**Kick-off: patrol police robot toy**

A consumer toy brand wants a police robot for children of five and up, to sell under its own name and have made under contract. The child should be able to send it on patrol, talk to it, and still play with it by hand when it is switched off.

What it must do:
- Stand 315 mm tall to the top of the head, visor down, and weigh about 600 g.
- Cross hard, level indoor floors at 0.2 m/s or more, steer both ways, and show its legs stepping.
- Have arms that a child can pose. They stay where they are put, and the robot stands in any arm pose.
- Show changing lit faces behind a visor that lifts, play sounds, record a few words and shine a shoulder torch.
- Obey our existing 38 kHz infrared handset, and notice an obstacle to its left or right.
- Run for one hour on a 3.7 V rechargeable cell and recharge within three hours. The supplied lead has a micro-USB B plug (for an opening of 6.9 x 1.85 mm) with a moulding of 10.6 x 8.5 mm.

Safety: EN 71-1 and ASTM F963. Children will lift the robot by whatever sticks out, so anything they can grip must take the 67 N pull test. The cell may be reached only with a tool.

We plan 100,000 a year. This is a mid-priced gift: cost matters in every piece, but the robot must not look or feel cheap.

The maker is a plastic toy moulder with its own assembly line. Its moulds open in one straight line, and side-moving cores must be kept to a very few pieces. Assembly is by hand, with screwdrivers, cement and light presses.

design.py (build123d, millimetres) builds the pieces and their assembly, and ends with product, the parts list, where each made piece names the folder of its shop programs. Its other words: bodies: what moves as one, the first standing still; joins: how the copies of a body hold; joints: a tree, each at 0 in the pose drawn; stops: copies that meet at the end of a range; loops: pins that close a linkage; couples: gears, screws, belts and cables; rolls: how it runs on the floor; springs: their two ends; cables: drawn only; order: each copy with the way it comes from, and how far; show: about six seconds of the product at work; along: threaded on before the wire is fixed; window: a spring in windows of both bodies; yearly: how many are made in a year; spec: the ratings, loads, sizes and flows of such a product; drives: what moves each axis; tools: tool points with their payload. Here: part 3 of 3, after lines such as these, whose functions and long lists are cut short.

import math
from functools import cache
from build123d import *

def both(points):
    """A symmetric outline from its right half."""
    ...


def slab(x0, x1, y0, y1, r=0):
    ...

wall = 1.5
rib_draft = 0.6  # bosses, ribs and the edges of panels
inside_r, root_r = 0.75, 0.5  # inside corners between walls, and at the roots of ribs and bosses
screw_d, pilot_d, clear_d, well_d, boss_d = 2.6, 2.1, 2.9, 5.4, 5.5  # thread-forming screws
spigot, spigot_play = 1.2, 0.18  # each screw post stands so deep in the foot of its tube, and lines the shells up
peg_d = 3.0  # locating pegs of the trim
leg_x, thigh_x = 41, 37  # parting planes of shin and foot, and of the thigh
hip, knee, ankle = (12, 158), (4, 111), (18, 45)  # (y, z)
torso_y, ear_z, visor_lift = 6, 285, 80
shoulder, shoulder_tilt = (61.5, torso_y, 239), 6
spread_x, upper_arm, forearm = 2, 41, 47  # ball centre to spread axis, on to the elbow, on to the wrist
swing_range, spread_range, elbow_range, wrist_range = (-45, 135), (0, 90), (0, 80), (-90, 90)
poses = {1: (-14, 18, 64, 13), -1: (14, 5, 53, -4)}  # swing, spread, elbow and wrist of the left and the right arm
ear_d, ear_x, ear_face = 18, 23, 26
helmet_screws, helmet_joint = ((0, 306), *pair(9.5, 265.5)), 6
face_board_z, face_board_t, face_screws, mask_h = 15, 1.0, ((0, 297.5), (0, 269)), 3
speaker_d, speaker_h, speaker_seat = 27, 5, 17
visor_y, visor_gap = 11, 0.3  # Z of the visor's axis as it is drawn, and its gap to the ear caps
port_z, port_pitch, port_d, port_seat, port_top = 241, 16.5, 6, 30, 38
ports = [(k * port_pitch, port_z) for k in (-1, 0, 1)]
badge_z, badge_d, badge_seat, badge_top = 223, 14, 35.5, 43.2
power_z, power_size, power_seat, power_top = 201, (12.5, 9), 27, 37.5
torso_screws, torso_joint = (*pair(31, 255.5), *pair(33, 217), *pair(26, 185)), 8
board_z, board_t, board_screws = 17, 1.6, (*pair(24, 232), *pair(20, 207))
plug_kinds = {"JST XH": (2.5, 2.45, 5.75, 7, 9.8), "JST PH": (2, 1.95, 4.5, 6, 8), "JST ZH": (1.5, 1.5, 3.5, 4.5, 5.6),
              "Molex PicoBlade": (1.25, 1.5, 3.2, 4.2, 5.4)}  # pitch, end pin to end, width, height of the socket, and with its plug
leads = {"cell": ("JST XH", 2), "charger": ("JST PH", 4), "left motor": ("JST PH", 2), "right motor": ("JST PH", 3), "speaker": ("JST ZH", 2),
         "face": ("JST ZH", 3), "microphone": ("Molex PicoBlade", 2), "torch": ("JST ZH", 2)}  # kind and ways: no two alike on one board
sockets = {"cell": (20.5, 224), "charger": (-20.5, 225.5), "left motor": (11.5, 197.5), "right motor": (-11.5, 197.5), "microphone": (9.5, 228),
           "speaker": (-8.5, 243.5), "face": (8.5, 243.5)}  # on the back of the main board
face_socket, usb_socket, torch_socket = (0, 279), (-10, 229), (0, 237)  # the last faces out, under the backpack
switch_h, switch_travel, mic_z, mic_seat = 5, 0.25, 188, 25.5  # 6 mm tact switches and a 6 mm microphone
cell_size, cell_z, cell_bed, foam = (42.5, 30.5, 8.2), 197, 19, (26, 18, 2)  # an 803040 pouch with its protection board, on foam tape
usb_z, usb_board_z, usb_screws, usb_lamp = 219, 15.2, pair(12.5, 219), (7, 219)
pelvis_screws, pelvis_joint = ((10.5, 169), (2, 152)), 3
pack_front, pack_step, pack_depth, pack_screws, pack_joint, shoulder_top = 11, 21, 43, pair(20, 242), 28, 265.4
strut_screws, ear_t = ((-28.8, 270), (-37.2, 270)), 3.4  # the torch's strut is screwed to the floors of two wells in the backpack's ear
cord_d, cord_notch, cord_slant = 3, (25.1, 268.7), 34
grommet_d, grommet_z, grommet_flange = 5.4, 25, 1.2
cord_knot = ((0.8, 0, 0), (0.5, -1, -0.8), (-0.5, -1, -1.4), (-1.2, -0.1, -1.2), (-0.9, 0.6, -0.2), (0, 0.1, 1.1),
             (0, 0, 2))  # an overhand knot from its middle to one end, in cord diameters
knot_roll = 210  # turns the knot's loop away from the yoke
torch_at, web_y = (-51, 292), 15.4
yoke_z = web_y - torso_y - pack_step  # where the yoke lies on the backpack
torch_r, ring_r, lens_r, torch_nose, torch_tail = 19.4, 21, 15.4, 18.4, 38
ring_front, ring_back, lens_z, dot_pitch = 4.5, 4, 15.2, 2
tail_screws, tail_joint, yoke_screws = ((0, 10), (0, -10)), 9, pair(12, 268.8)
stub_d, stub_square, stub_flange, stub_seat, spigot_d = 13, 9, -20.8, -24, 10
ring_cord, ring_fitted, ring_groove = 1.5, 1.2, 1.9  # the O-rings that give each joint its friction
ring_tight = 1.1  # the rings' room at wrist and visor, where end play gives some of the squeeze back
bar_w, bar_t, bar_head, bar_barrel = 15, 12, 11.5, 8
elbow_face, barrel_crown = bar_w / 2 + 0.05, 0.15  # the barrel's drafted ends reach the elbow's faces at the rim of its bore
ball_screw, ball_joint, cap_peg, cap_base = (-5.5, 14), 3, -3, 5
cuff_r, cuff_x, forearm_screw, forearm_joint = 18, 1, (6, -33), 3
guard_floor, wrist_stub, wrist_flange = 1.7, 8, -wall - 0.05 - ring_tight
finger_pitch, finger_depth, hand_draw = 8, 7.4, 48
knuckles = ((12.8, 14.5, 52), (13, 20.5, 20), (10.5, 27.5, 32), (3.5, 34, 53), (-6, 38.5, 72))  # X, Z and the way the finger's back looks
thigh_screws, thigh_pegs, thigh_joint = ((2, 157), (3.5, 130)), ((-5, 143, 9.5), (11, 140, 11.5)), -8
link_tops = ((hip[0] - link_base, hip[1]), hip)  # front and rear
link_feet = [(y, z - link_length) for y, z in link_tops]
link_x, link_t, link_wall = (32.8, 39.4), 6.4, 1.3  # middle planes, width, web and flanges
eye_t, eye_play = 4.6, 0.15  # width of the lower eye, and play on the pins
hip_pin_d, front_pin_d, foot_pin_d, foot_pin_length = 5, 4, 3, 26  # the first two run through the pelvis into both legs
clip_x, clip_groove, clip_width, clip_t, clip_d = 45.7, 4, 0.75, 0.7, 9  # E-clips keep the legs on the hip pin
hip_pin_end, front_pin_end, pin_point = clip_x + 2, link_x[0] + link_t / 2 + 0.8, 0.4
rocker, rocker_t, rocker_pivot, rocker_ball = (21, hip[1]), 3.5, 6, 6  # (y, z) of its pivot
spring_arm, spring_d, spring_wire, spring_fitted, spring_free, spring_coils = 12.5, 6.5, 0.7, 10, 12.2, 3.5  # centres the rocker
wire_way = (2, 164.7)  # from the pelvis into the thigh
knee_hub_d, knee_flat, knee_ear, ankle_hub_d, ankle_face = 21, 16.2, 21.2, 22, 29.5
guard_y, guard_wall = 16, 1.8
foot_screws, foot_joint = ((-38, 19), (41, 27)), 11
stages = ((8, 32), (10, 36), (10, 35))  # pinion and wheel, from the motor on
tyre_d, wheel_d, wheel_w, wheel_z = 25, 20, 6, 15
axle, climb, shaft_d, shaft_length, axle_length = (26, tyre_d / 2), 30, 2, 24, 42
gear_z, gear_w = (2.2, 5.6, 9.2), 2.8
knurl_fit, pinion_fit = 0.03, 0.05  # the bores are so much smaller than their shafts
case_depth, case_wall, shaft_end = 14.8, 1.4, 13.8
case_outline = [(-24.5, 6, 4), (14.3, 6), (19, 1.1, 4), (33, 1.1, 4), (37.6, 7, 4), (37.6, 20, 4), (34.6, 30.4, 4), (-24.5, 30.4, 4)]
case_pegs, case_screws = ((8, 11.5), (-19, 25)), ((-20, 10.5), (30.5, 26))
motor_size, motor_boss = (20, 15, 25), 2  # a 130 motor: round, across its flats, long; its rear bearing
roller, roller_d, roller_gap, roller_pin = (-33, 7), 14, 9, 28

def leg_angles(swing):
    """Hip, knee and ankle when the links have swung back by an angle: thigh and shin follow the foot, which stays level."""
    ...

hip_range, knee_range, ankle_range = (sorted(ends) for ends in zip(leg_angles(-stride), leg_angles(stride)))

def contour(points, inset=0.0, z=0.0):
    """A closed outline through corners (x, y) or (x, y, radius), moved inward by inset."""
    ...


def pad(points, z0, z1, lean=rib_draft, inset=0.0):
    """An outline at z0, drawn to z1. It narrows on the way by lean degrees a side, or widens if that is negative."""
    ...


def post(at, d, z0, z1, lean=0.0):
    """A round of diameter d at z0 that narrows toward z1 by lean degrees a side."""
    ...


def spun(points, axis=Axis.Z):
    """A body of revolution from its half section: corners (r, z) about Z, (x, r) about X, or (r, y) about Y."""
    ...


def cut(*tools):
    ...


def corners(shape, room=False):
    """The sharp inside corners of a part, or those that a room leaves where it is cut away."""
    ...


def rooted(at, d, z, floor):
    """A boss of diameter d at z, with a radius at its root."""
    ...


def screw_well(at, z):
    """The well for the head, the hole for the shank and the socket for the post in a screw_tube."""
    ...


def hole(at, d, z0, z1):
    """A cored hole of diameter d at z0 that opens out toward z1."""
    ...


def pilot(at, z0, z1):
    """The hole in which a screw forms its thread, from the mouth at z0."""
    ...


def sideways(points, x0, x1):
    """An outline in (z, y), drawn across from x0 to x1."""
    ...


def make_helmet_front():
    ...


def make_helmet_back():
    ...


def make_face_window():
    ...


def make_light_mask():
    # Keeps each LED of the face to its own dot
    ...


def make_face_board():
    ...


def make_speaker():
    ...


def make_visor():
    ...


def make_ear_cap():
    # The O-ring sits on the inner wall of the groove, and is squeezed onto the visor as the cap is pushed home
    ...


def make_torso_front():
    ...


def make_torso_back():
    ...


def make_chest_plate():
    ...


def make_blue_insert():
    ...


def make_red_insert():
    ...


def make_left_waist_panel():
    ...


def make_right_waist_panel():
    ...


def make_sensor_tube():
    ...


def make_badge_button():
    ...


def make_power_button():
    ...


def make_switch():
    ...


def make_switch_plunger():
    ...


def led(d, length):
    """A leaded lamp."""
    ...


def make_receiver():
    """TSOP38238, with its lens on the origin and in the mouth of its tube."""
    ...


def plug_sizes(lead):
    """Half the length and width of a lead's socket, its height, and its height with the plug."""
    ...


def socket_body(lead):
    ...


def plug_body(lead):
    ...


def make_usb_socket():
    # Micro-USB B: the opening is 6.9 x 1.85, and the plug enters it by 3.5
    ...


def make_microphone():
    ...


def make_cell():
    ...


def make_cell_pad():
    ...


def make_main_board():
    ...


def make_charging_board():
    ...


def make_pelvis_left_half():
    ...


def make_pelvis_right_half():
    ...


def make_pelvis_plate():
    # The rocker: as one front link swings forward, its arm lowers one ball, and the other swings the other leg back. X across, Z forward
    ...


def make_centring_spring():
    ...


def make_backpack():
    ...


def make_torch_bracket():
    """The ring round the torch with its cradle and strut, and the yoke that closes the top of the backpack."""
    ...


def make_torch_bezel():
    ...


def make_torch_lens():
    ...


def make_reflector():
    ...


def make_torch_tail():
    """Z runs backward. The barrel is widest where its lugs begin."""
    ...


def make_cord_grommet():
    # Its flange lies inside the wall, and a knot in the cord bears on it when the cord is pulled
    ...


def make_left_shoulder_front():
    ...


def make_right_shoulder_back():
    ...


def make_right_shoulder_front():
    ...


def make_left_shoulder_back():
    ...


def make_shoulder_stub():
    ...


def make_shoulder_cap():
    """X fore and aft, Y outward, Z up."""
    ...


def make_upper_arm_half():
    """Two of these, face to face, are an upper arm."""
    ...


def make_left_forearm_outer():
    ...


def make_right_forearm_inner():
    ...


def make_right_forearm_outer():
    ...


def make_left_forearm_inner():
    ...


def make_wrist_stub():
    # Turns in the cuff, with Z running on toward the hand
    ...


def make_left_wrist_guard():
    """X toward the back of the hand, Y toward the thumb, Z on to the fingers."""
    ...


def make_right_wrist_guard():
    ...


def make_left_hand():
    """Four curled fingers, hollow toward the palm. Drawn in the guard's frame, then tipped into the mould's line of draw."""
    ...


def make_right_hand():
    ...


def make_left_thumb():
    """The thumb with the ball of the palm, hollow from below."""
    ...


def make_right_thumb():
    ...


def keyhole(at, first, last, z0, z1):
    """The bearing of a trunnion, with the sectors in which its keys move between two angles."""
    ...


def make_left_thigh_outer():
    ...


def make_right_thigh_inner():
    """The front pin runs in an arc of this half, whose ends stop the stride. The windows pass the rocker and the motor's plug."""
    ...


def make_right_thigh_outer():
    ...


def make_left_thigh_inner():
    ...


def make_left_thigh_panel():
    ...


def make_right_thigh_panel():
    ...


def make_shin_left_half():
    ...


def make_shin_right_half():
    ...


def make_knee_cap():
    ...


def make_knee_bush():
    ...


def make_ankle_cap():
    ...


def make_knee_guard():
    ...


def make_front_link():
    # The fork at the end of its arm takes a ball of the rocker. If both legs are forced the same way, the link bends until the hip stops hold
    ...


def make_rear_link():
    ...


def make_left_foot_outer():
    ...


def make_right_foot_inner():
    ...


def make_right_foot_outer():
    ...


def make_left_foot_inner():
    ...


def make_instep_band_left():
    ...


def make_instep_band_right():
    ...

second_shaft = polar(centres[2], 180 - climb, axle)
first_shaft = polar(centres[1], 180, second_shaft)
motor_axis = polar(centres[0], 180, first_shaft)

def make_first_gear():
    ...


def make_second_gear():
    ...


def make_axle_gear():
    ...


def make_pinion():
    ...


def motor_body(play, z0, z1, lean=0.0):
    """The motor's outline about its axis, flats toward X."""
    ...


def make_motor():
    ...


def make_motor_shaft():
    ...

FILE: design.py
def case_half(boss, *partitions):
    """A tray, with the cheek that carries the ankle and the feet of both links."""
    floor, (front, height) = case_depth - case_wall, link_feet[0]
    cheek = [(front - 3.8, 26), (27, 26), (ankle[0] + 10.5, ankle[1] + 5, 5), (ankle[0], ankle[1] + 8.5, 7), (ankle[0] - 10.5, ankle[1] + 5, 5),
             (front - 3.8, height + 2.6, 3)]
    (x0, y0), (x1, y1), z, y = *case_screws, floor + 0.02, case_outline[-1][1] - 0.33
    cove = [(z, y, inside_r), (z, y + 1), (z + 0.5, y + 1), (z + 0.5, y - 0.5), (z - 1, y - 0.5), (z - 1, y)]  # between cheek and tray
    with BuildPart() as room:
        add(pad(case_outline, 0, floor, inset=case_wall + 0.2))
        cut(*partitions, *(pad(corner, 0, 20, -rib_draft) for corner in (slab(-40, x0 + boss, -9, y0 + boss, boss), slab(x1 - boss, 50, y1 - boss, 45, boss))))
    hollows = [hollow.fillet(inside_r, corners(hollow, room=True).filter_by_position(Axis.Z, 1, case_depth)) for hollow in room.solids()]
    with BuildPart() as case:
        add([pad(case_outline, floor, 0, inset=0.3), pad(case_outline, floor, case_depth, 1), pad(cheek, floor, case_depth, 1), sideways(cove, front - 3.5, 26.7)])
        cut(*hollows)
        add([*(post(p, foot_pin_d + 3.4, leg_x - x + width / 2 + 0.3, floor + 0.5, -rib_draft) for p, x, width in zip(link_feet, link_x, (eye_t, link_t))),
             *(post(p, peg_d, case_depth - 0.5, case_depth + 5, rib_draft) for p in case_pegs)])
        cut(*keyhole(ankle, -ankle_range[1], -ankle_range[0], floor - 1, 20), *(post(p, foot_pin_d + 0.03, foot_pin_length / 2 + 0.1, 2) for p in link_feet),
            post(axle, shaft_d + 0.2, 5, 20))
    return case.part


@cache
def make_gear_case():
    floor = case_depth - case_wall
    with BuildPart() as case:
        add(case_half(boss_d / 2))
        add([rooted(p, 4.2, z + gear_w + 0.4, floor) for p, z in zip((first_shaft, second_shaft), gear_z[1:])])
        cut(*(hole(p, shaft_d + 0.03, shaft_end, 0) for p in (first_shaft, second_shaft)), *(pilot(p, 0, floor - 0.2) for p in case_screws))
    return case.part


@cache
def make_motor_case():
    """The motor goes into its pocket from outside, pinion first, and its front bearing is centred in the bridge."""
    floor = case_depth - case_wall
    at = Pos(*motor_axis)
    with BuildPart() as case:
        add(case_half(well_d / 2 + 1, at * pad(slab(-8.9, 8.9, -20, 20), 0, case_depth, -rib_draft)))
        add([at * motor_body(1.7, floor + 0.5, 20, rib_draft), at * pad(slab(-8.9, 8.9, -6, 6), 0, -1.5),
             *(rooted(p, 4.3, 0.2 - z, floor) for p, z in zip((first_shaft, second_shaft), gear_z))])
        cut(at * motor_body(0.1, 0, 30, -rib_draft), hole(motor_axis, 6.1, 1, -2),
            *(hole(p, shaft_d + 0.03, shaft_length + 0.2 - shaft_end, -10) for p in (first_shaft, second_shaft)),
            *(tool for p in case_screws for tool in screw_well(p, 0)[:2]))
        mirror(about=Plane.XY, mode=Mode.REPLACE)
    return case.part


@cache
def make_wheel():
    r, bore = wheel_d / 2, (shaft_d - knurl_fit) / 2
    with BuildPart() as wheel:
        with BuildSketch(Plane.XZ):
            add(Face(contour([(bore, 0), (r + 1, 0), (r + 1, 1), (r + 0.03, 1), (r - 0.03, wheel_w), (r - 1.3, wheel_w), (r - 1.4, 1.6), (2.6, 1.6),
                              (2.5, wheel_w), (bore, wheel_w)])))
        revolve(axis=Axis.Z)
    return wheel.part


@cache
def make_tyre():
    r = wheel_d / 2 - 0.2  # stretched onto the rim
    with BuildPart() as tyre:
        with BuildSketch(Plane.XZ):
            add(Face(contour([(r, 1), (tyre_d / 2, 1), (tyre_d / 2, wheel_w, 1), (r, wheel_w)])))
        revolve(axis=Axis.Z)
    return tyre.part


@cache
def make_roller():
    r, bore, length = roller_d / 2, shaft_d / 2 + 0.1, roller_gap - 0.15
    with BuildPart() as wheel:
        with BuildSketch(Plane.XZ):
            add(Face(contour([(bore, 0), (2.4, 0), (2.5, length - 2), (r - 1.5, length - 2), (r - 1.4, 3.5), (r, 3.5), (r - 0.1, length - 0.4, 0.8),
                              (2.5, length - 0.4), (2.4, length), (bore, length)])))
        revolve(axis=Axis.Z)
    return wheel.part


@cache
def make_axle():
    with BuildPart() as shaft:
        Cylinder(shaft_d / 2, axle_length)
        chamfer(shaft.edges().filter_by(GeomType.CIRCLE), 0.3)
    return shaft.part


@cache
def make_hip_pin():
    # Knurled where it lies in the pelvis; the grooves are those of DIN 6799 size 4
    with BuildPart() as pin:
        Cylinder(hip_pin_d / 2, 2 * hip_pin_end)
        chamfer(pin.edges().filter_by(GeomType.CIRCLE), pin_point)
        for way in (1, -1):
            cut(spun(slab(clip_groove / 2, hip_pin_d, way * clip_x, way * (clip_x + clip_width))))
    return pin.part


@cache
def make_front_pin():
    with BuildPart() as pin:
        Cylinder(front_pin_d / 2, 2 * front_pin_end)
        chamfer(pin.edges().filter_by(GeomType.CIRCLE), pin_point)
    return pin.part


@cache
def dowel(d, length):
    """ISO 2338"""
    with BuildPart() as pin:
        Cylinder(d / 2, length, align=(Align.CENTER, Align.CENTER, Align.MIN))
        chamfer(pin.edges().filter_by(GeomType.CIRCLE), d / 10)
    return pin.part


@cache
def screw(length):
    """A pan-head screw for plastics."""
    r = screw_d / 2
    with BuildPart() as part:
        with BuildSketch(Plane.XZ):
            add(Face(contour([(0, -length), (0.25, -length), (r, 2.08 - length), (r, 0), (2.45, 0), (2.45, 1.25), (1.65, 2.16), (0, 2.16)])))
        revolve(axis=Axis.Z)
        cut(*(Rot(0, 0, a) * pad(slab(-1.2, 1.2, -0.25, 0.25), 1, 3, 0) for a in (0, 90)))
    return part.part


@cache
def make_clip():
    """DIN 6799 size 4, open toward +Y."""
    with BuildPart() as clip:
        with BuildSketch():
            Circle(clip_d / 2)
            Circle(clip_groove / 2, mode=Mode.SUBTRACT)
            add(Face(contour(both([(1.67, 0), (1.67, 1.4), (2.6, clip_d)]))), mode=Mode.SUBTRACT)
        extrude(amount=clip_t)
    return clip.part


@cache
def o_ring(bore, cord):
    with BuildPart() as ring:
        Torus((bore + cord) / 2, cord / 2)
    return ring.part


# ======================================================================== places

sides = (1, -1)  # left, right
over = Rot(0, 180, 0)


def facing(y, x=0.0):
    return Pos(x, y, 0) * Plane.XZ.location


def sidelong(x):
    return Pos(x, 0, 0) * Plane.YZ.location


def handed(side, place):
    """A place on the left or, for the piece that is mirrored about its own XY, its image on the right."""
    plane, flip = Plane(place), lambda v: Vector(-v.X, v.Y, v.Z)
    return place if side > 0 else Plane(flip(plane.origin), flip(plane.x_dir), -flip(plane.z_dir)).location


def alike(place):
    """A place on the left, and its image on the right for the same piece."""
    return [place, handed(-1, place) * over]


def arm_places(side):
    """Shoulder, upper arm, forearm and hand of one side's pose, as they would lie on the left."""
    swing, spread, elbow, wrist = poses[side]
    ball = Pos(shoulder) * Rot(0, -shoulder_tilt, 0) * Rot(-swing, 0, 0) * Plane.XZ.location
    upper = ball * Pos(spread_x, 0, 0) * Rot(0, 0, spread)
    fore = upper * Pos(0, -upper_arm, 0) * Rot(-elbow, 0, 0) * Rot(0, 90, 0)
    return ball, upper, fore, fore * Plane((cuff_x, -forearm, 0), (0, 0, 1), (0, -1, 0)).location * Rot(0, 0, wrist)


def on_arms(link, place=Location()):
    """The places of a piece that both arms share."""
    return [alike(arm_places(side)[link] * place)[side < 0] for side in sides]


def meshing(driver_angle, heading, teeth):
    """The angle of a wheel whose gap takes a tooth of its pinion."""
    return heading + 180 + 180 / teeth[1] - (driver_angle - heading) * teeth[0] / teeth[1]


first_angle = meshing(0, 0, stages[0])
second_angle = meshing(first_angle, 0, stages[1])
axle_angle = meshing(second_angle, -climb, stages[2])
head, torso, yoke = facing(0), facing(torso_y), facing(web_y)
torch = yoke * Pos(*torch_at)
grommets = [torso * Pos(*cord_notch, -grommet_z) * Rot(0, 0, cord_slant) * Rot(0, 90, 0) * Pos(0, 0, -1.85), torch * Pos(0, 0, wall - torch_tail) * over]

thighs, shins = [sidelong(side * thigh_x) for side in sides], [sidelong(side * leg_x) for side in sides]
balls, uppers, forearms, hands = zip(*([handed(side, place) for place in arm_places(side)] for side in sides))
sensor_z = port_seat - 2.3
receiver_z = port_seat - 1.4
sensor_legs = sensor_z - board_z - board_t
pelvis, rocker_place = sidelong(0), facing(rocker[0]) * Pos(0, rocker[1])
headers = {lead: [torso * Pos(*at, board_z) * over] for lead, at in sockets.items()}
headers["charger"].append(torso * Pos(*usb_socket, board_t - usb_board_z))
headers["torch"] = [torso * Pos(*torch_socket, -usb_board_z) * over]
stub_turn, untip = Rot(135, 0, 0), Rot(0, 90 - hand_draw, 0)

if __name__ == "__main__":
    assembly = Compound(children=[
        torso * make_torso_front(),  # Torso front-1
        torso * make_torso_back(),  # Torso back-1
        *[torso * Pos(*p, torso_joint - wall) * over * screw(8) for p in torso_screws],  # Torso screw
        torso * make_chest_plate(),  # Chest plate-1
        torso * make_blue_insert(),  # Blue insert-1
        torso * make_red_insert(),  # Red insert-1
        torso * make_left_waist_panel(),  # Left waist panel-1
        torso * make_right_waist_panel(),  # Right waist panel-1
        *[torso * Pos(*p, port_seat) * make_sensor_tube() for p in ports],  # Sensor tube
        *[torso * Pos(*p, sensor_z) * led(3, sensor_legs) for p in ports[::2]],  # Infrared emitter
        torso * Pos(*ports[1], receiver_z) * make_receiver(),  # Infrared receiver-1
        torso * Pos(0, badge_z) * make_badge_button(),  # Badge button-1
        torso * Pos(0, power_z) * make_power_button(),  # Power button-1
        torso * Pos(0, mic_z, mic_seat) * make_microphone(),  # Microphone-1
        torso * Pos(0, 0, board_z) * make_main_board(),  # Main board-1
        *[torso * Pos(*p, board_z) * over * screw(8) for p in board_screws],  # Board screw
        *[torso * Pos(0, z, board_z + board_t) * make_switch() for z in (badge_z, power_z)],  # Switch
        *[torso * Pos(0, z, board_z + board_t) * make_switch_plunger() for z in (badge_z, power_z)],  # Switch plunger
        torso * Pos(0, cell_z, -cell_bed) * make_cell_pad(),  # Cell pad-1
        torso * Pos(0, cell_z, foam[2] + cell_size[2] / 2 - cell_bed) * make_cell(),  # Cell-1
        torso * Pos(0, 0, board_t - usb_board_z) * over * make_charging_board(),  # Charging board-1
        *[torso * Pos(*p, board_t - usb_board_z) * screw(8) for p in usb_screws],  # Charging board screw
        torso * Pos(0, usb_z, -usb_board_z) * over * make_usb_socket(),  # USB socket-1
        *[place * socket_body("cell") for place in headers["cell"]],  # Cell socket
        *[place * plug_body("cell") for place in headers["cell"]],  # Cell plug
        *[place * socket_body("charger") for place in headers["charger"]],  # Charger socket
        *[place * plug_body("charger") for place in headers["charger"]],  # Charger plug
        *[place * socket_body("left motor") for place in headers["left motor"]],  # Left motor socket
        *[place * plug_body("left motor") for place in headers["left motor"]],  # Left motor plug
        *[place * socket_body("right motor") for place in headers["right motor"]],  # Right motor socket
        *[place * plug_body("right motor") for place in headers["right motor"]],  # Right motor plug
        *[place * socket_body("speaker") for place in headers["speaker"]],  # Speaker socket
        *[place * plug_body("speaker") for place in headers["speaker"]],  # Speaker plug
        *[place * socket_body("face") for place in headers["face"]],  # Face socket
        *[place * plug_body("face") for place in headers["face"]],  # Face plug
        *[place * socket_body("microphone") for place in headers["microphone"]],  # Microphone socket
        *[place * plug_body("microphone") for place in headers["microphone"]],  # Microphone plug
        *[place * socket_body("torch") for place in headers["torch"]],  # Torch socket
        *[place * plug_body("torch") for place in headers["torch"]],  # Torch plug
        torso * make_backpack(),  # Backpack-1
        *[torso * Pos(*p, -pack_joint - wall) * over * screw(8) for p in pack_screws],  # Backpack screw
        yoke * make_torch_bracket(),  # Torch bracket-1
        *[yoke * Pos(*p, yoke_z + wall) * screw(8) for p in yoke_screws],  # Bracket screw
        *[torso * Pos(*p, -pack_step - ear_t) * over * screw(10) for p in strut_screws],  # Strut screw
        *[place * make_cord_grommet() for place in grommets],  # Cord grommet
        torch * make_torch_bezel(),  # Torch bezel-1
        torch * Pos(0, 0, lens_z) * make_torch_lens(),  # Torch lens-1
        torch * make_reflector(),  # Reflector-1
        torch * Pos(0, 0, -wall - 1) * led(5, 4),  # Torch LED-1
        torch * make_torch_tail(),  # Torch tail-1
        *[torch * Pos(*p, -tail_joint - wall) * over * screw(8) for p in tail_screws],  # Torch screw
        head * make_helmet_front(),  # Helmet front-1
        head * make_helmet_back(),  # Helmet back-1
        *[head * Pos(*p, helmet_joint - wall) * over * screw(8) for p in helmet_screws],  # Helmet screw
        head * make_face_window(),  # Face window-1
        head * Pos(0, 0, face_board_z + face_board_t) * make_light_mask(),  # Light mask-1
        head * Pos(0, 0, face_board_z) * make_face_board(),  # Face board-1
        *[head * Pos(*p, face_board_z) * over * screw(10) for p in face_screws],  # Face screw
        head * Pos(0, ear_z, -speaker_seat) * make_speaker(),  # Loudspeaker-1
        facing(visor_y) * make_visor(),  # Visor-1
        *[place * o_ring(8, ring_cord) for place in alike(sidelong(ear_face - visor_gap + ring_tight / 2) * Pos(0, ear_z))],  # Visor ring
        *[place * make_ear_cap() for place in alike(sidelong(ear_face) * Pos(0, ear_z))],  # Ear cap
        balls[0] * make_left_shoulder_front(),  # Left shoulder front-1
        balls[0] * make_left_shoulder_back(),  # Left shoulder back-1
        balls[1] * make_right_shoulder_front(),  # Right shoulder front-1
        balls[1] * make_right_shoulder_back(),  # Right shoulder back-1
        *[place * screw(8) for place in on_arms(0, Pos(spread_x, 0, bar_t / 2 - spigot - wall) * over)],  # Spread screw
        *[place * screw(8) for place in on_arms(0, Pos(*ball_screw, ball_joint - wall) * over)],  # Shoulder screw
        *[place * make_shoulder_stub() for place in (balls[0] * stub_turn, balls[1] * stub_turn.inverse())],  # Shoulder stub
        *[place * o_ring(spigot_d, ring_cord) for place in on_arms(0, Pos(stub_seat - ring_groove / 2, 0, 0) * Rot(0, 90, 0))],  # Swing ring
        *[place * o_ring(8, ring_cord) for place in on_arms(0, Pos(spread_x, 0, -(bar_t + ring_fitted) / 2))],  # Spread ring
        *[place * make_shoulder_cap() for place in on_arms(0, Plane((0, cap_base, 0), (0, 0, 1), (0, 1, 0)).location)],  # Shoulder cap
        *[place * turn * make_upper_arm_half() for place in uppers for turn in (Location(), over)],  # Upper arm half
        forearms[0] * make_left_forearm_outer(),  # Left forearm outer-1
        forearms[0] * make_left_forearm_inner(),  # Left forearm inner-1
        forearms[1] * make_right_forearm_outer(),  # Right forearm outer-1
        forearms[1] * make_right_forearm_inner(),  # Right forearm inner-1
        *[place * screw(8) for place in on_arms(2, Pos(0, 0, elbow_face - spigot - wall) * over)],  # Elbow screw
        *[place * screw(8) for place in on_arms(2, Pos(*forearm_screw, forearm_joint - wall) * over)],  # Forearm screw
        *[place * o_ring(8, ring_cord) for place in on_arms(2, Pos(0, 0, -elbow_face - ring_fitted / 2))],  # Elbow ring
        *[place * make_wrist_stub() for place in (hands[0], hands[1] * Rot(180, 0, 0))],  # Wrist stub
        *[place * o_ring(spigot_d, ring_cord) for place in on_arms(3, Pos(0, 0, wrist_flange + ring_tight / 2))],  # Wrist ring
        *[place * screw(8) for place in on_arms(3, Pos(0, 0, -wrist_stub) * over)],  # Wrist screw
        hands[0] * make_left_wrist_guard(),  # Left wrist guard-1
        hands[1] * make_right_wrist_guard(),  # Right wrist guard-1
        hands[0] * untip * make_left_hand(),  # Left hand-1
        hands[1] * untip.inverse() * make_right_hand(),  # Right hand-1
        hands[0] * make_left_thumb(),  # Left thumb-1
        hands[1] * make_right_thumb(),  # Right thumb-1
        pelvis * make_pelvis_left_half(),  # Pelvis left half-1
        pelvis * make_pelvis_right_half(),  # Pelvis right half-1
        *[pelvis * Pos(*p, pelvis_joint - wall) * over * screw(8) for p in pelvis_screws],  # Pelvis screw
        rocker_place * make_pelvis_plate(),  # Pelvis plate-1
        pelvis * Pos(rocker[0], rocker[1] + spring_arm, -spring_fitted / 2) * make_centring_spring(),  # Centring spring-1
        pelvis * Pos(*hip) * make_hip_pin(),  # Hip pin-1
        pelvis * Pos(*link_tops[0]) * make_front_pin(),  # Front pin-1
        *[place * make_clip() for place in alike(pelvis * Pos(*hip, clip_x))],  # Hip clip
        thighs[0] * make_left_thigh_outer(),  # Left thigh outer-1
        thighs[0] * make_left_thigh_inner(),  # Left thigh inner-1
        thighs[0] * make_left_thigh_panel(),  # Left thigh panel-1
        thighs[1] * make_right_thigh_outer(),  # Right thigh outer-1
        thighs[1] * make_right_thigh_inner(),  # Right thigh inner-1
        thighs[1] * make_right_thigh_panel(),  # Right thigh panel-1
        *[place * screw(8) for p in thigh_screws for place in alike(thighs[0] * Pos(*p, thigh_joint + wall))],  # Thigh screw
        *[sidelong(side * link_x[0]) * make_front_link() for side in sides],  # Front link
        *[sidelong(side * link_x[1]) * make_rear_link() for side in sides],  # Rear link
        *[place * make_shin_left_half() for place in shins],  # Shin left half
        *[place * make_shin_right_half() for place in shins],  # Shin right half
        *[place * Pos(*p, -wall) * over * screw(8) for p in (knee, ankle) for place in shins],  # Shin screw
        *[facing(guard_y, side * leg_x) * make_knee_guard() for side in sides],  # Knee guard
        *[place * make_knee_cap() for place in alike(shins[0] * Pos(*knee, knee_ear))],  # Knee cap
        *[place * make_knee_bush() for place in alike(shins[0] * Pos(*knee, -knee_ear) * over)],  # Knee bush
        *[place * Pos(*ankle) * turn * Pos(0, 0, ankle_face - 1.2) * make_ankle_cap() for turn in (Location(), over) for place in shins],  # Ankle cap
        shins[0] * make_left_foot_outer(),  # Left foot outer-1
        shins[0] * make_left_foot_inner(),  # Left foot inner-1
        shins[1] * make_right_foot_outer(),  # Right foot outer-1
        shins[1] * make_right_foot_inner(),  # Right foot inner-1
        *[place * screw(8) for p in foot_screws for place in alike(shins[0] * Pos(*p, foot_joint - wall) * over)],  # Foot screw
        *[place * make_instep_band_left() for place in shins],  # Instep band left
        *[place * make_instep_band_right() for place in shins],  # Instep band right
        *[place * make_gear_case() for place in shins],  # Gear case
        *[place * make_motor_case() for place in shins],  # Motor case
        *[place * Pos(*p, -wall) * over * screw(8) for p in case_screws for place in shins],  # Case screw
        *[place * Pos(*p, -foot_pin_length / 2) * dowel(foot_pin_d, foot_pin_length) for p in link_feet for place in shins],  # Link pin
        *[place * Pos(*motor_axis) * make_motor() for place in shins],  # Motor
        *[place * Pos(*motor_axis) * make_motor_shaft() for place in shins],  # Motor shaft
        *[place * Pos(*motor_axis, gear_z[0] - 0.2) * make_pinion() for place in shins],  # Pinion
        *[place * Pos(*p, shaft_end - shaft_length) * dowel(shaft_d, shaft_length) for p in (first_shaft, second_shaft) for place in shins],  # Gear shaft
        *[place * Pos(*first_shaft, gear_z[0]) * Rot(0, 0, first_angle) * make_first_gear() for place in shins],  # First gear
        *[place * Pos(*second_shaft, gear_z[1]) * Rot(0, 0, second_angle) * make_second_gear() for place in shins],  # Second gear
        *[place * Pos(*axle, gear_z[2]) * Rot(0, 0, axle_angle) * make_axle_gear() for place in shins],  # Axle gear
        *[place * Pos(*axle) * make_axle() for place in shins],  # Axle
        *[place * Pos(*axle) * turn * Pos(0, 0, wheel_z) * make_wheel() for turn in (Location(), over) for place in shins],  # Wheel
        *[place * Pos(*axle) * turn * Pos(0, 0, wheel_z) * make_tyre() for turn in (Location(), over) for place in shins],  # Tyre
        *[place * Pos(*roller, -roller_pin / 2) * dowel(shaft_d, roller_pin) for place in shins],  # Roller pin
        *[place * Pos(*roller) * turn * make_roller() for turn in (Location(), over) for place in shins],  # Roller
    ])


# ======================================================================== product

white, blue, bright_blue, charcoal, black = "#f4f3f1 plastic", "#15407f plastic", "#1460b4 plastic", "#38363a plastic", "#141416 plastic"
names = ("left", "right")
motor = "130 DC motor with a knurled shaft and a 100 nF suppressor, 3.7 V, 9000 rpm, 0.3 A, 1.2 A stalled"


def made(finish, material, *pieces):
    return {name: {"folder": name.lower().replace(" ", "_"), "material": material, "finish": finish} for name in pieces}


def bought(item, *pieces, **more):
    return {name: {"bought": item, **more} for name in pieces}


def copies(name, *numbers):
    return [f"{name}-{n}" for n in numbers]


def point(place, *local):
    return [round(v, 3) for v in (place * Pos(*local)).position]


def way(place, *local):
    return [round(v, 6) for v in (place * Pos(*local)).position - place.position]


def hinge(name, on, at, axis=(1, 0, 0), limits=None, **more):
    return {"name": name, "type": "hinge", "on": on, "moves": name, "at": list(at), "axis": list(axis), **({"range": list(limits)} if limits else {}), **more}


def put(what, come=None, travel=40):
    step = {"put": [what] if isinstance(what, str) else list(what)}
    return {**step, "from": list(come), "travel": travel} if come else step


def group(name, *steps):
    return {"group": name, "steps": list(steps)}


def wire(colour, *through, d=0.9):
    return {"d": d, "finish": f"{colour} plastic", "through": [[body, list(at), list(heading)] for body, at, heading in through]}


def socket(lead, pin, end=0):
    """Where a core of a lead leaves its plug."""
    kind, ways = leads[lead]
    place = headers[lead][end]
    return "body", point(place, plug_kinds[kind][0] * (pin - (ways - 1) / 2), 0, plug_sizes(lead)[3]), way(place, 0, 0, 1)


def knot(grommet, sense):
    """The cord's way through the knot that lies against a grommet's flange: outward (1) or inward (-1)."""
    place = grommet * Pos(0, 0, -grommet_flange - cord_d * cord_knot[-1][2]) * Rot(0, 0, knot_roll)
    path = [cord_d * Vector(p) for p in [*((x, -y, -z) for x, y, z in cord_knot[:0:-1]), *cord_knot][::sense]]
    headings = [(0, 0, sense), *((after - before).normalized() for before, after in zip(path, path[2:])), (0, 0, sense)]
    return [("body", point(place, *at), way(place, *heading)) for at, heading in zip(path, headings)]


leftward, rightward, forward, rearward, upward, downward = (1, 0, 0), (-1, 0, 0), (0, -1, 0), (0, 1, 0), (0, 0, 1), (0, 0, -1)
pieces = {
    **made(white, "ABS", "Torso front", "Torso back", "Helmet front", "Helmet back", "Pelvis left half", "Pelvis right half", "Shin left half",
           "Shin right half", "Knee bush", "Wheel",
           *(f"{name.title()} {half}" for name in names
             for half in ("shoulder front", "shoulder back", "forearm outer", "forearm inner", "thigh outer", "thigh inner", "foot outer", "foot inner"))),
    **made(blue, "ABS", "Backpack", "Torch bracket", "Torch bezel", "Torch tail", "Shoulder cap", "Ear cap", "Knee cap", "Left thigh panel",
           "Right thigh panel"), **made(blue, "acetal (POM)", "Front link", "Rear link"),
    **made(bright_blue, "ABS", "Blue insert", "Left wrist guard", "Right wrist guard", "Instep band left", "Instep band right", "Ankle cap"),
    **made(charcoal, "ABS", "Left waist panel", "Right waist panel", "Upper arm half", "Left hand", "Right hand", "Left thumb", "Right thumb"),
    **made(black, "ABS", "Sensor tube", "Badge button", "Power button", "Light mask"),
    **made("#d8182c plastic", "ABS", "Red insert"), **made("#c4c6ca paint", "ABS", "Chest plate"), **made("chrome", "ABS", "Reflector"),
    **made("#04437e translucent plastic", "PC", "Visor"), **made("#0a4690 translucent plastic", "PC", "Knee guard"),
    **made("#0c1c28 translucent plastic", "PC", "Face window"), **made("clear", "PC", "Torch lens"),
    **made(white, "acetal (POM)", "Shoulder stub", "Wrist stub", "Pelvis plate", "Gear case", "Motor case", "Pinion", "First gear",
           "Second gear", "Axle gear", "Roller"),
    **made("black rubber", "TPE", "Tyre", "Cord grommet"), **made("black foam", "foam", "Cell pad"),
    **made("zinc steel", "cold-heading steel C10C", "Axle"), **made("zinc steel", "bolt steel 23MnB4", "Hip pin", "Front pin"),
    **made("steel", "spring steel", "Centring spring"),
    **made("green", "FR4", "Main board", "Face board", "Charging board"),
    **bought("TAPPING 2.6x8", *(f"{name} screw" for name in ("Torso", "Board", "Charging board", "Backpack", "Bracket", "Torch", "Helmet", "Spread", "Shoulder",
        "Elbow", "Forearm", "Wrist", "Pelvis", "Thigh", "Shin", "Foot", "Case"))),
    **bought("TAPPING 2.6x10", "Face screw", "Strut screw"),
    **bought("DIN6799 4", "Hip clip"),
    **{f"{lead.capitalize()} {half}": {"bought": f"{kind} {item}, {ways} ways", "material": "PA6", "finish": white, "grams": round(0.05 * ways * plug_kinds[kind][0], 2)}
       for lead, (kind, ways) in leads.items() for half, item in (("socket", "upright header"), ("plug", "crimp housing"))},
    **bought("micro-USB B socket, upright, 5 mm high", "USB socket", material="steel", finish="steel", grams=0.3),
    **bought("ISO2338 2x24", "Gear shaft"), **bought("ISO2338 2x28", "Roller pin"), **bought("ISO2338 3x26", "Link pin"),
    **bought("ORING 8x1.5", "Visor ring", "Spread ring", "Elbow ring"), **bought("ORING 10x1.5", "Swing ring", "Wrist ring"),
    **bought(motor, "Motor", material="steel", finish="zinc steel", grams=16),
    **bought(motor, "Motor shaft", material="steel", finish="steel", grams=0.85),
    **bought("tact switch 6 x 6 x 5, 1.6 N", "Switch", material="PA6", finish=black, grams=0.2),
    **bought("tact switch 6 x 6 x 5, 1.6 N", "Switch plunger", material="PA6", finish=black, grams=0.05),
    **bought("lithium-polymer cell 803040, 3.7 V 900 mAh, with protection circuit and thermistor cut-off", "Cell", material="aluminium",
             finish="#2a62c0 plastic", grams=21),
    **bought("loudspeaker 27 mm, 8 ohm 0.5 W", "Loudspeaker", material="steel", finish="zinc steel", grams=5),
    **bought("electret microphone 6 x 2.7", "Microphone", material="aluminium", finish="aluminium", grams=0.2),
    **bought("infrared LED 3 mm, 940 nm 20 mA", "Infrared emitter", material="epoxy", finish=black, grams=0.15),
    **bought("infrared receiver TSOP38238, 38 kHz, with formed legs", "Infrared receiver", material="epoxy", finish=black, grams=0.2),
    **bought("white LED 5 mm, 20 mA", "Torch LED", material="epoxy", finish="clear", grams=0.3),
}
bodies = {"body": ["Torso front-1"], "visor": ["Visor-1"], "rocker": ["Pelvis plate-1"], "badge button": ["Badge button-1", "Switch plunger-1"],
          "power button": ["Power button-1", "Switch plunger-2"]}
joins = [
    *([name, "Torso front-1", "glue"] for name in ("Chest plate-1", "Blue insert-1", "Red insert-1", "Left waist panel-1", "Right waist panel-1",
        "Microphone-1", *copies("Sensor tube", 1, 2, 3))),
    *([name, "Main board-1", "solder"] for name in ("Infrared receiver-1", *copies("Infrared emitter", 1, 2), *copies("Switch", 1, 2))),
    ["Cell pad-1", "Torso back-1", "glue"], ["Cell-1", "Cell pad-1", "glue"], ["Face window-1", "Helmet front-1", "glue"],
    ["Loudspeaker-1", "Helmet back-1", "glue"], ["Torch bezel-1", "Torch bracket-1", "glue"], ["Torch lens-1", "Torch bezel-1", "glue"],
    ["Torch LED-1", "Torch bracket-1", "glue"], ["Cord grommet-1", "Backpack-1", "glue"], ["Cord grommet-2", "Torch tail-1", "glue"],
    *([name, "Helmet front-1", "glue"] for name in copies("Ear cap", 1, 2)),
    *([pin, f"Pelvis {name} half-1", "press"] for pin in ("Hip pin-1", "Front pin-1") for name in names),
    *([f"{lead.capitalize()} socket-1", "Main board-1", "solder"] for lead in sockets),
    *([name, "Charging board-1", "solder"] for name in ("USB socket-1", "Charger socket-2", "Torch socket-1")),
    *([f"{lead.capitalize()} plug-{k + 1}", f"{lead.capitalize()} socket-{k + 1}", "press"] for lead in leads for k in range(len(headers[lead]))),
]
joints = [
    hinge("visor", "body", (0, 0, ear_z), rightward, (0, visor_lift), holds_by=["Visor ring-1", "Visor-1"]),
    hinge("rocker", "body", (0, *rocker), rearward),
    *({"name": name, "type": "slide", "on": "body", "moves": name, "at": point(torso, 0, z, board_z + board_t + switch_h), "axis": list(rearward),
       "range": [0, switch_travel]}
      for name, z in (("badge button", badge_z), ("power button", power_z))),
]
stops = [{"joint": "visor", "at": end, "between": ["Visor-1", half]} for end, half in ((0, "Helmet front-1"), (visor_lift, "Helmet back-1"))]
loops, couples, drives, wheels, tools, cables, order = [], [], [], [], [], [], []

# ---- Arms
for k, (side, name) in enumerate(zip(sides, names), 1):
    Name, ball, fore, hand = name.title(), balls[k - 1], forearms[k - 1], hands[k - 1]
    halves = copies("Upper arm half", 2 * k - 1, 2 * k)
    bodies[f"{name} swing"] = [f"{Name} shoulder front-1", f"{Name} shoulder back-1",
                               *(f"{n}-{k}" for n in ("Spread screw", "Shoulder screw", "Shoulder stub", "Swing ring", "Spread ring", "Shoulder cap"))]
    bodies[f"{name} spread"] = halves
    bodies[f"{name} elbow"] = [f"{Name} forearm outer-1", f"{Name} forearm inner-1", *(f"{n}-{k}" for n in ("Elbow screw", "Forearm screw", "Elbow ring"))]
    bodies[f"{name} wrist"] = [f"{Name} wrist guard-1", f"{Name} hand-1", f"{Name} thumb-1", *(f"{n}-{k}" for n in ("Wrist stub", "Wrist ring", "Wrist screw"))]
    joins += [*([f"Shoulder cap-{k}", f"{Name} shoulder {half}-1", "glue"] for half in ("front", "back")), [*halves, "glue"],
              *([f"{Name} {n}-1", f"{Name} wrist guard-1", "glue"] for n in ("hand", "thumb"))]
    swing, spread, elbow, wrist = ([end - now for end in ends] for ends, now in zip((swing_range, spread_range, elbow_range, wrist_range), poses[side]))
    clear = {f"{name} spread": 25}
    joints += [
        hinge(f"{name} swing", "body", point(ball, 0, 0, 0), way(ball, -side, 0, 0), swing, holds_by=[f"Swing ring-{k}", "Torso front-1"], after=clear),
        hinge(f"{name} spread", f"{name} swing", point(ball, spread_x, 0, 0), way(ball, 0, 0, 1), spread, holds_by=[f"Spread ring-{k}", halves[2 - k]],
              after={f"{name} swing": 20}),
        hinge(f"{name} elbow", f"{name} spread", point(fore, 0, 0, 0), way(fore, 0, 0, -1), elbow, holds_by=[f"Elbow ring-{k}", halves[0]], after=clear),
        hinge(f"{name} wrist", f"{name} elbow", point(hand, 0, 0, 0), way(hand, 0, 0, 1), wrist, holds_by=[f"Wrist ring-{k}", f"{Name} forearm outer-1"]),
    ]
    stops += [{"joint": f"{name} {joint}", "at": end, "between": between} for joint, ends, between in (
        ("swing", swing, [f"Shoulder stub-{k}", "Torso back-1"]), ("spread", spread, [halves[k - 1], f"{Name} shoulder front-1"]),
        ("wrist", wrist, [f"Wrist stub-{k}", f"{Name} forearm inner-1"])) for end in ends]
    stops += [{"joint": f"{name} elbow", "at": end, "between": [half, f"{Name} forearm outer-1"]} for end, half in zip(elbow, halves[::-side])]
    tools.append({"on": f"{Name} hand-1", "at": point(hand, 0, 0, side * knuckles[-1][1]), "payload_kg": 0})  # the hands are posed, and carry nothing
    outer, inner, fingertips, front, back = way(fore, 0, 0, side), way(fore, 0, 0, -side), way(hand, 0, 0, side), way(ball, 0, 0, side), way(ball, 0, 0, -side)
    order += [
        group(f"{name} hand", put(f"Wrist stub-{k}"), put(f"Wrist ring-{k}", fingertips), put(f"{Name} wrist guard-1", fingertips),
              put(f"Wrist screw-{k}", way(hand, 0, 0, -side)), put(f"{Name} thumb-1", fingertips), put(f"{Name} hand-1", fingertips, 60)),
        group(f"{name} upper arm", put(halves[0]), put(halves[1], way(uppers[k - 1], 0, 0, -1))),
        group(f"{name} shoulder back", put(f"{Name} shoulder back-1"), put(f"Spread ring-{k}", front)),
        group(f"{name} stub", put(f"Shoulder stub-{k}"), put(f"Swing ring-{k}", way(ball, -1, 0, 0))),
        group(f"{name} arm", put(f"{Name} forearm inner-1"), put(f"Elbow ring-{k}", outer), put(f"@{name} upper arm", outer), put(f"@{name} hand", outer, 60),
              put(f"{Name} forearm outer-1", outer), put([f"Elbow screw-{k}", f"Forearm screw-{k}"], inner), put(f"@{name} shoulder back", back),
              put(f"@{name} stub", front), put(f"{Name} shoulder front-1", front), put([f"Spread screw-{k}", f"Shoulder screw-{k}"], back),
              put(f"Shoulder cap-{k}", way(ball, 0, 1, 0))),
    ]

# ---- Legs
# The links carry the body: they are plumb, so that both soles stay in one plane, and its weight lies between them and takes up their play.
# Thigh and shin hang between hip and ankle, and the knee bends as the foot swings forward.
for k, (side, name) in enumerate(zip(sides, names), 1):
    Name, x, outward, inward, twice = name.title(), side * leg_x, (side, 0, 0), (-side, 0, 0), lambda piece: copies(piece, k, k + 2)
    hubs = [f"Knee cap-{k}", f"Knee bush-{k}"][::side]
    bodies[f"{name} hip"] = [f"{Name} thigh outer-1", f"{Name} thigh inner-1", f"{Name} thigh panel-1", *twice("Thigh screw")]
    bodies[f"{name} knee"] = [f"Shin left half-{k}", f"Shin right half-{k}", f"Knee guard-{k}", *twice("Shin screw"), *hubs, *twice("Ankle cap")]
    bodies[f"{name} ankle"] = [f"{Name} foot outer-1", f"{Name} foot inner-1", *twice("Foot screw"), *twice("Case screw"), *twice("Gear shaft"), *twice("Link pin"),
                               *(f"{n}-{k}" for n in ("Instep band left", "Instep band right", "Gear case", "Motor case", "Motor", "Roller pin"))]
    bodies[f"{name} front link"], bodies[f"{name} rear link"] = [f"Front link-{k}"], [f"Rear link-{k}"]
    bodies[f"{name} motor"] = [f"Motor shaft-{k}", f"Pinion-{k}"]
    bodies[f"{name} axle"] = [f"Axle-{k}", f"Axle gear-{k}", *twice("Wheel"), *twice("Tyre")]
    bodies[f"{name} first gear"], bodies[f"{name} second gear"] = [f"First gear-{k}"], [f"Second gear-{k}"]
    foot_halves, thigh_halves = ([f"{Name} {part} {half}-1" for half in ("outer", "inner")][::side] for part in ("foot", "thigh"))
    joins += [[f"{Name} thigh panel-1", f"{Name} thigh outer-1", "glue"], [f"Pinion-{k}", f"Motor shaft-{k}", "press"],
              *([n, f"Axle-{k}", "press"] for n in (f"Axle gear-{k}", *twice("Wheel")))]
    for n, half, foot, hub in zip((k, k + 2), names, foot_halves, hubs):
        joins += [[hub, f"Shin {half} half-{k}", "glue"], [f"Ankle cap-{n}", f"Shin {half} half-{k}", "glue"], [f"Knee guard-{k}", hub, "glue"],
                  [f"Instep band {half}-{k}", foot, "glue"], [f"Tyre-{n}", f"Wheel-{n}", "press"]]
        bodies[f"roller {n}"] = [f"Roller-{n}"]
        joints.append(hinge(f"roller {n}", f"{name} ankle", (x, *roller)))
        wheels.append([f"roller {n}", f"Roller-{n}"])
    joints += [
        hinge(f"{name} hip", "body", (side * thigh_x, *hip), limits=hip_range, holds_by="load"),
        hinge(f"{name} knee", f"{name} hip", (x, *knee), limits=knee_range, holds_by="load", lifted=True),
        hinge(f"{name} ankle", f"{name} knee", (x, *ankle), limits=ankle_range, holds_by="load", lifted=True),
        *(hinge(f"{name} {link} link", "body", (side * plane, *top)) for link, plane, top in zip(("front", "rear"), link_x, link_tops)),
        *(hinge(f"{name} {shaft}", f"{name} ankle", (x, *at))
            for shaft, at in (("axle", axle), ("second gear", second_shaft), ("first gear", first_shaft), ("motor", motor_axis))),
    ]
    stops += [{"joint": f"{name} {joint}", "at": end, "between": between} for joint, ends, between in (
        ("hip", hip_range, [f"{Name} thigh inner-1", "Front pin-1"]), ("knee", knee_range, [f"Shin left half-{k}", thigh_halves[0]]),
        ("ankle", ankle_range, [f"Gear case-{k}", f"Shin left half-{k}"])) for end in ends]
    lever = rocker[0] - link_tops[0][0]
    loops += [*({"between": [f"{name} {link} link", f"{name} ankle"], "at": [side * plane, *foot], "axis": list(leftward)}
                for link, plane, foot in zip(("front", "rear"), link_x, link_feet)),
              {"between": [f"{name} front link", "rocker"], "type": "slot", "at": [side * link_x[0], *rocker], "axis": [side * link_x[0], lever, 0],
               "along": [-side * lever, link_x[0], 0]}]
    train = (("motor", "Pinion"), ("first gear", "First gear"), ("second gear", "Second gear"), ("axle", "Axle gear"))
    couples += [{"follows": f"{name} {fast[0]}", "drive": f"{name} {slow[0]}", "ratio": -teeth[1] / teeth[0], "between": [f"{fast[1]}-{k}", f"{slow[1]}-{k}"]}
                for fast, slow, teeth in zip(train, train[1:], stages)][::-1]
    drives.append({"joint": f"{name} axle", "by": [f"Motor-{k}", f"Motor shaft-{k}"], "rated": 0.02, "peak": 0.09, "speed": 1070})
    wheels.append([f"{name} axle", *twice("Tyre")])
    order += [
        group(f"{name} axle", put(f"Axle-{k}"), put(f"Axle gear-{k}", leftward)),
        group(f"{name} motor", put([f"Motor-{k}", f"Motor shaft-{k}"]), put(f"Pinion-{k}", leftward)),
        group(f"{name} drive", put(f"Gear case-{k}"), put([*twice("Gear shaft"), *twice("Link pin")], rightward), put(f"@{name} axle", rightward),
              put(f"Second gear-{k}", rightward), put(f"First gear-{k}", rightward),
              *(put(f"{link} link-{k}", rightward) for link in ("Rear", "Front")[::side]), put(f"Motor case-{k}", rightward),
              put(twice("Case screw"), rightward), put(f"@{name} motor", rightward),
              *(put(f"{piece}-{n}", come) for piece in ("Wheel", "Tyre") for n, come in ((k, leftward), (k + 2, rightward)))),
        # The motor comes with its lead and plug, which are laid in the open shells and out through the thigh's window
        group(f"{name} leg", put(f"Shin left half-{k}"), put(thigh_halves[0], rightward, 60), put(f"@{name} drive", rightward, 60),
              put(thigh_halves[1], rightward), put(f"Shin right half-{k}", rightward),
              put(twice("Shin screw"), rightward), put(twice("Thigh screw"), outward), put(f"Knee guard-{k}", (0, -1, -0.6)),
              *(put([hub, cap], come) for hub, cap, come in zip(hubs, twice("Ankle cap"), (leftward, rightward))),
              put(foot_halves[0], leftward), put(f"Roller pin-{k}", rightward), *(put(n, rightward) for n in twice("Roller")),
              put(foot_halves[1], rightward), put(twice("Foot screw"), inward), put(f"Instep band left-{k}", leftward),
              put(f"Instep band right-{k}", rightward)),
    ]

order += [
    group("rocker", put("Pelvis plate-1"), put("Centring spring-1", forward)),
    group("legs", put("Pelvis left half-1"), put("@rocker", rightward), put("Pelvis right half-1", rightward), put(copies("Pelvis screw", 1, 2), rightward),
          put(["Hip pin-1", "Front pin-1"], leftward, 70), put("@left leg", leftward), put("@right leg", rightward),
          *({"put": [f"Hip clip-{k}"], "path": [[0, 0, -7], [side * 20, 0, 0]]} for k, side in enumerate(sides, 1)),
          put("Left thigh panel-1", leftward), put("Right thigh panel-1", rightward)),
    group("helmet back", put("Helmet back-1"), put("Loudspeaker-1", forward)),
    *(group(f"{name} ear", put(f"Ear cap-{k}"), put(f"Visor ring-{k}", (-side, 0, 0))) for k, (side, name) in enumerate(zip(sides, names), 1)),
    group("head", put("Helmet front-1"), put("Face window-1", rearward), put("Light mask-1", rearward), put("Face board-1", rearward),
          put(copies("Face screw", 1, 2), rearward), put("@helmet back", rearward), put(copies("Helmet screw", 1, 2, 3), rearward),
          put("Visor-1", forward, 50), put("@left ear", leftward), put("@right ear", rightward)),
    group("torch tail", put("Torch tail-1"), put("Cord grommet-2", forward, 50)),
    group("pack", put("Backpack-1"), put("Cord grommet-1", forward)),
    group("backpack", put("Torch bracket-1"), put("Torch LED-1", rearward), put("@torch tail", rearward), put(copies("Torch screw", 1, 2), rearward),
          put("Reflector-1", forward), put("Torch lens-1", forward), put("Torch bezel-1", forward), put("@pack", rearward),
          put(copies("Bracket screw", 1, 2), forward), put(copies("Strut screw", 1, 2), rearward)),
    group("main board", put("Main board-1"), put(["Switch-1", "Switch plunger-1"], forward), put(["Switch-2", "Switch plunger-2"], forward),
          put(["Infrared receiver-1", *copies("Infrared emitter", 1, 2)], forward), put([f"{lead.capitalize()} socket-1" for lead in sockets], rearward)),
    group("chest", put("Torso front-1"), put(["Chest plate-1", "Left waist panel-1", "Right waist panel-1"], forward),
          put(["Blue insert-1", "Red insert-1"], forward), put([*copies("Sensor tube", 1, 2, 3), "Badge button-1", "Power button-1", "Microphone-1"], rearward,
              50), put("@main board", rearward), put(copies("Board screw", 1, 2, 3, 4), rearward), put("Microphone plug-1", rearward)),
    group("charging board", put("Charging board-1"), put(["USB socket-1", "Torch socket-1"], rearward), put("Charger socket-2", forward)),
    group("back", put("Torso back-1"), put("Cell pad-1", forward), put("Cell-1", forward), put("@charging board", forward),
          put(copies("Charging board screw", 1, 2), forward), put("Charger plug-2", forward)),
    put("@legs"), put("@chest", forward, 70), put("@head", rearward, 70),
    *({"put": [f"@{name} arm"], "path": [[0, 13, 0], [side * 70, 0, 0]]} for side, name in zip(sides, names)),
    put([f"{lead} plug-1" for lead in ("Left motor", "Right motor", "Speaker", "Face")], rearward), put("Charger plug-1", rearward), put("Cell plug-1", rearward),
    put("@back", rearward, 50), put(copies("Torso screw", *range(1, 7)), rearward), put("Torch plug-1", rearward), put("@backpack", rearward, 70),
    put(copies("Backpack screw", 1, 2), rearward),
]

# ---- Rails and cables
# 3.7 V, 0.8 A in play and 2.6 A for the moment of a stall: from the cell, by its own JST XH plug, to the main board's resettable fuse F1, which holds 2 A.
# 3.0 V, 20 mA: from regulator U2 to the logic. 5 V, 0.45 A: from USB to the charging board, and from there by two cores of the charger lead.
# Motors (0.3 A, 1.1 A stalled behind their fuses): a bridge of four 4 A MOSFETs each, and a red and a black lead down the leg. The controller reads each
# bridge's shunt and cuts it after half a second over 0.7 A; failing that, resettable fuse F2 or F3 trips. The power button has the controller stop both.
# Loudspeaker: transistor Q9 and resistor R14, two leads through the neck. Face LEDs: driver on the face board, three leads through the neck.
# Torch LED: transistor Q11, two cores of the charger lead, and the cord that plugs into the charging board through the hatch under the backpack.
# Microphone: two leads to stage Q10. Infrared emitters (Q12 and Q13, in turn), receiver and both switches are soldered to the main board.
# Cell and charger leads lie in a loop, so that they are plugged with the back held 50 mm off; so does the cord, in the backpack.
for pin, colour in enumerate(("red", "black")):
    s = 0.5 - pin
    for side, name in zip(sides, names):
        x, t, (y, z) = side * leg_x, side * thigh_x, wire_way
        behind_links = [(f"{name} knee", (x + 8, 22, 86 + s), (-0.4, 1, -0.8)), (f"{name} knee", (x - 2, 27, 78 + s), (-1, 0, -0.4)),
                        (f"{name} knee", (x - 14, 18 + s, 68), (-0.3, -1, -1))]
        cables.append(wire(
            colour, socket(f"{name} motor", pin * (leads[f"{name} motor"][1] - 1)), ("body", (side * 9 + s, 4, 190), downward),
            ("body", (side * 8, y + s, 174), downward), ("body", (side * 15, y + s, z), (side, 0, 0)), (f"{name} hip", (side * 20, y + s, z), (side, 0, 0)),
            (f"{name} hip", (side * (26 + s), 6.1, 158), downward), (f"{name} hip", (side * (26.5 + s), 7.5, 146), (0, 0.3, -1)),
            (f"{name} hip", (t - side * 7, 11 + s, 130), downward), (f"{name} hip", (t - side * 5.4, 12 + s, 112), downward),
            (f"{name} knee", (t - side * 5.4, 14 + s, 94), downward), *(behind_links if side < 0 else [(f"{name} knee", (x - 14, 13 + s, 72), (-0.3, -0.2, -1))]),
            (f"{name} knee", (x - 17, 6 + s, 54), (-0.1, -0.4, -1)), (f"{name} knee", (x - 18.5, 1 + 2 * s, 38), (-0.2, -0.3, -1)),
            (f"{name} ankle", (x - motor_size[2] - 1, motor_axis[0] + 6 * s, motor_axis[1] + 8.5), (-0.3, 0, -1))))
    cables += [
        wire(colour, socket("cell", pin), ("body", (14 + 2 * s, 6, 218), (-1, 0.2, -1)), ("body", (4 + 2 * s, 7, 200), downward),
             ("body", (14, 8 + 2 * s, 191), leftward), ("body", (25 + s, 11, 202), upward), ("body", (25.5, 17 + s, 209 + s), (-0.3, 1, 0.3)),
             ("body", (cell_size[0] / 2, torso_y + cell_bed - foam[2] - 3, cell_z + 12 + 2 * s), rightward), d=1.2),
        wire(colour, socket("microphone", pin), ("body", (4 + s, -1, 220), downward), ("body", (2 * s, -4, 196), downward),
             ("body", (2 * s, -10, mic_z + 1), forward), ("body", (2 * s, torso_y - mic_seat + 2.7, mic_z), forward)),
        wire(colour, socket("speaker", pin), ("body", (-4 + s, 1, 252), upward), ("body", (-2.5 + s, 2, 270), upward),
             ("body", (6 * s, speaker_seat - speaker_h, ear_z - 5), rearward)),
    ]
for pin, colour in enumerate(("red", "black", "yellow", "blue")):
    s = 1.5 - pin
    cables.append(wire(colour, socket("charger", pin), ("body", (-22 + s, 3, 215), downward), ("body", (-14, 5 + s, 202), leftward),
                       ("body", (-4 + s, 4, 216), upward), ("body", (4 + s, 3, 238), (0.4, 0, 1)), ("body", (-5, 4 + s, 246), rightward),
                       ("body", (usb_socket[0] - s, 5, 237), downward), (*socket("charger", pin, 1)[:2], rearward)))
for pin, colour in enumerate(("red", "white", "black")):
    s = 1 - pin
    cables.append(wire(colour, socket("face", pin), ("body", (3 + s, 0, 252), upward), ("body", (2 + s, -1, 270), upward),
                       ("body", (face_socket[0] + s, -face_board_z, face_socket[1] - 1.3), forward)))
cables += [
    wire("black", socket("torch", 0.5), ("body", (-5, 41, 241), (-0.7, 0.3, 0.7)), ("body", (-11, 42, 254), upward), ("body", (0, 38, 261), (1, -0.8, -0.3)),
         *knot(grommets[0], 1), ("body", point(grommets[0], 0, 0, 4), way(grommets[0], 0, 0, 1)),
         ("body", (35, 42, 283), (-0.1, 0.8, 0.6)), ("body", (16, 62, 298), (-1, 0.6, 0.3)), ("body", (-24, 73, 296), (-1, 0, -0.2)),
         ("body", point(grommets[1], 0, 0, 4), forward), *knot(grommets[1], -1), ("body", (torch_at[0], web_y + wall + 5, torch_at[1]), forward), d=cord_d),
]
spring_ends = [[side * spring_fitted / 2, rocker[0], rocker[1] + spring_arm] for side in sides]

product = {
    "name": "Patrol police robot toy", "yearly": 100000, "pieces": pieces, "bodies": bodies, "joins": joins, "joints": joints, "stops": stops, "loops": loops,
    "couples": couples, "drives": drives, "tools": tools, "rolls": {"along": list(forward), "wheels": wheels}, "cables": cables, "order": order,
    "springs": [{"copy": "Centring spring-1", "from": ["body", spring_ends[1]], "to": ["rocker", spring_ends[0]], "window": True}],
    "show": [
        {"move": {"roll": 150, "left hip": leg_angles(9)[0]}, "seconds": 1}, {"move": {"roll": 300, "left hip": leg_angles(-9)[0]}, "seconds": 1},
        {"move": {"roll": 400, "left hip": 0}, "seconds": 0.8},
        {"move": {"visor": visor_lift, "right swing": 65, "right spread": 20, "right elbow": -30, "right wrist": 60, "left spread": 45, "left elbow": -40,
                  "left wrist": -60}, "seconds": 1.5}, {"light": True, "seconds": 0.6},
        {"move": {"visor": 0, "right swing": 0, "right spread": 0, "right elbow": 0, "right wrist": 0, "left spread": 0, "left swing": 70, "left elbow": 0,
                  "left wrist": 0}, "seconds": 1.3},
    ],
    "spec": {"grams": 600, "volts": 3.7, "run_hours": 1, "size": [None, None, 315]},
}
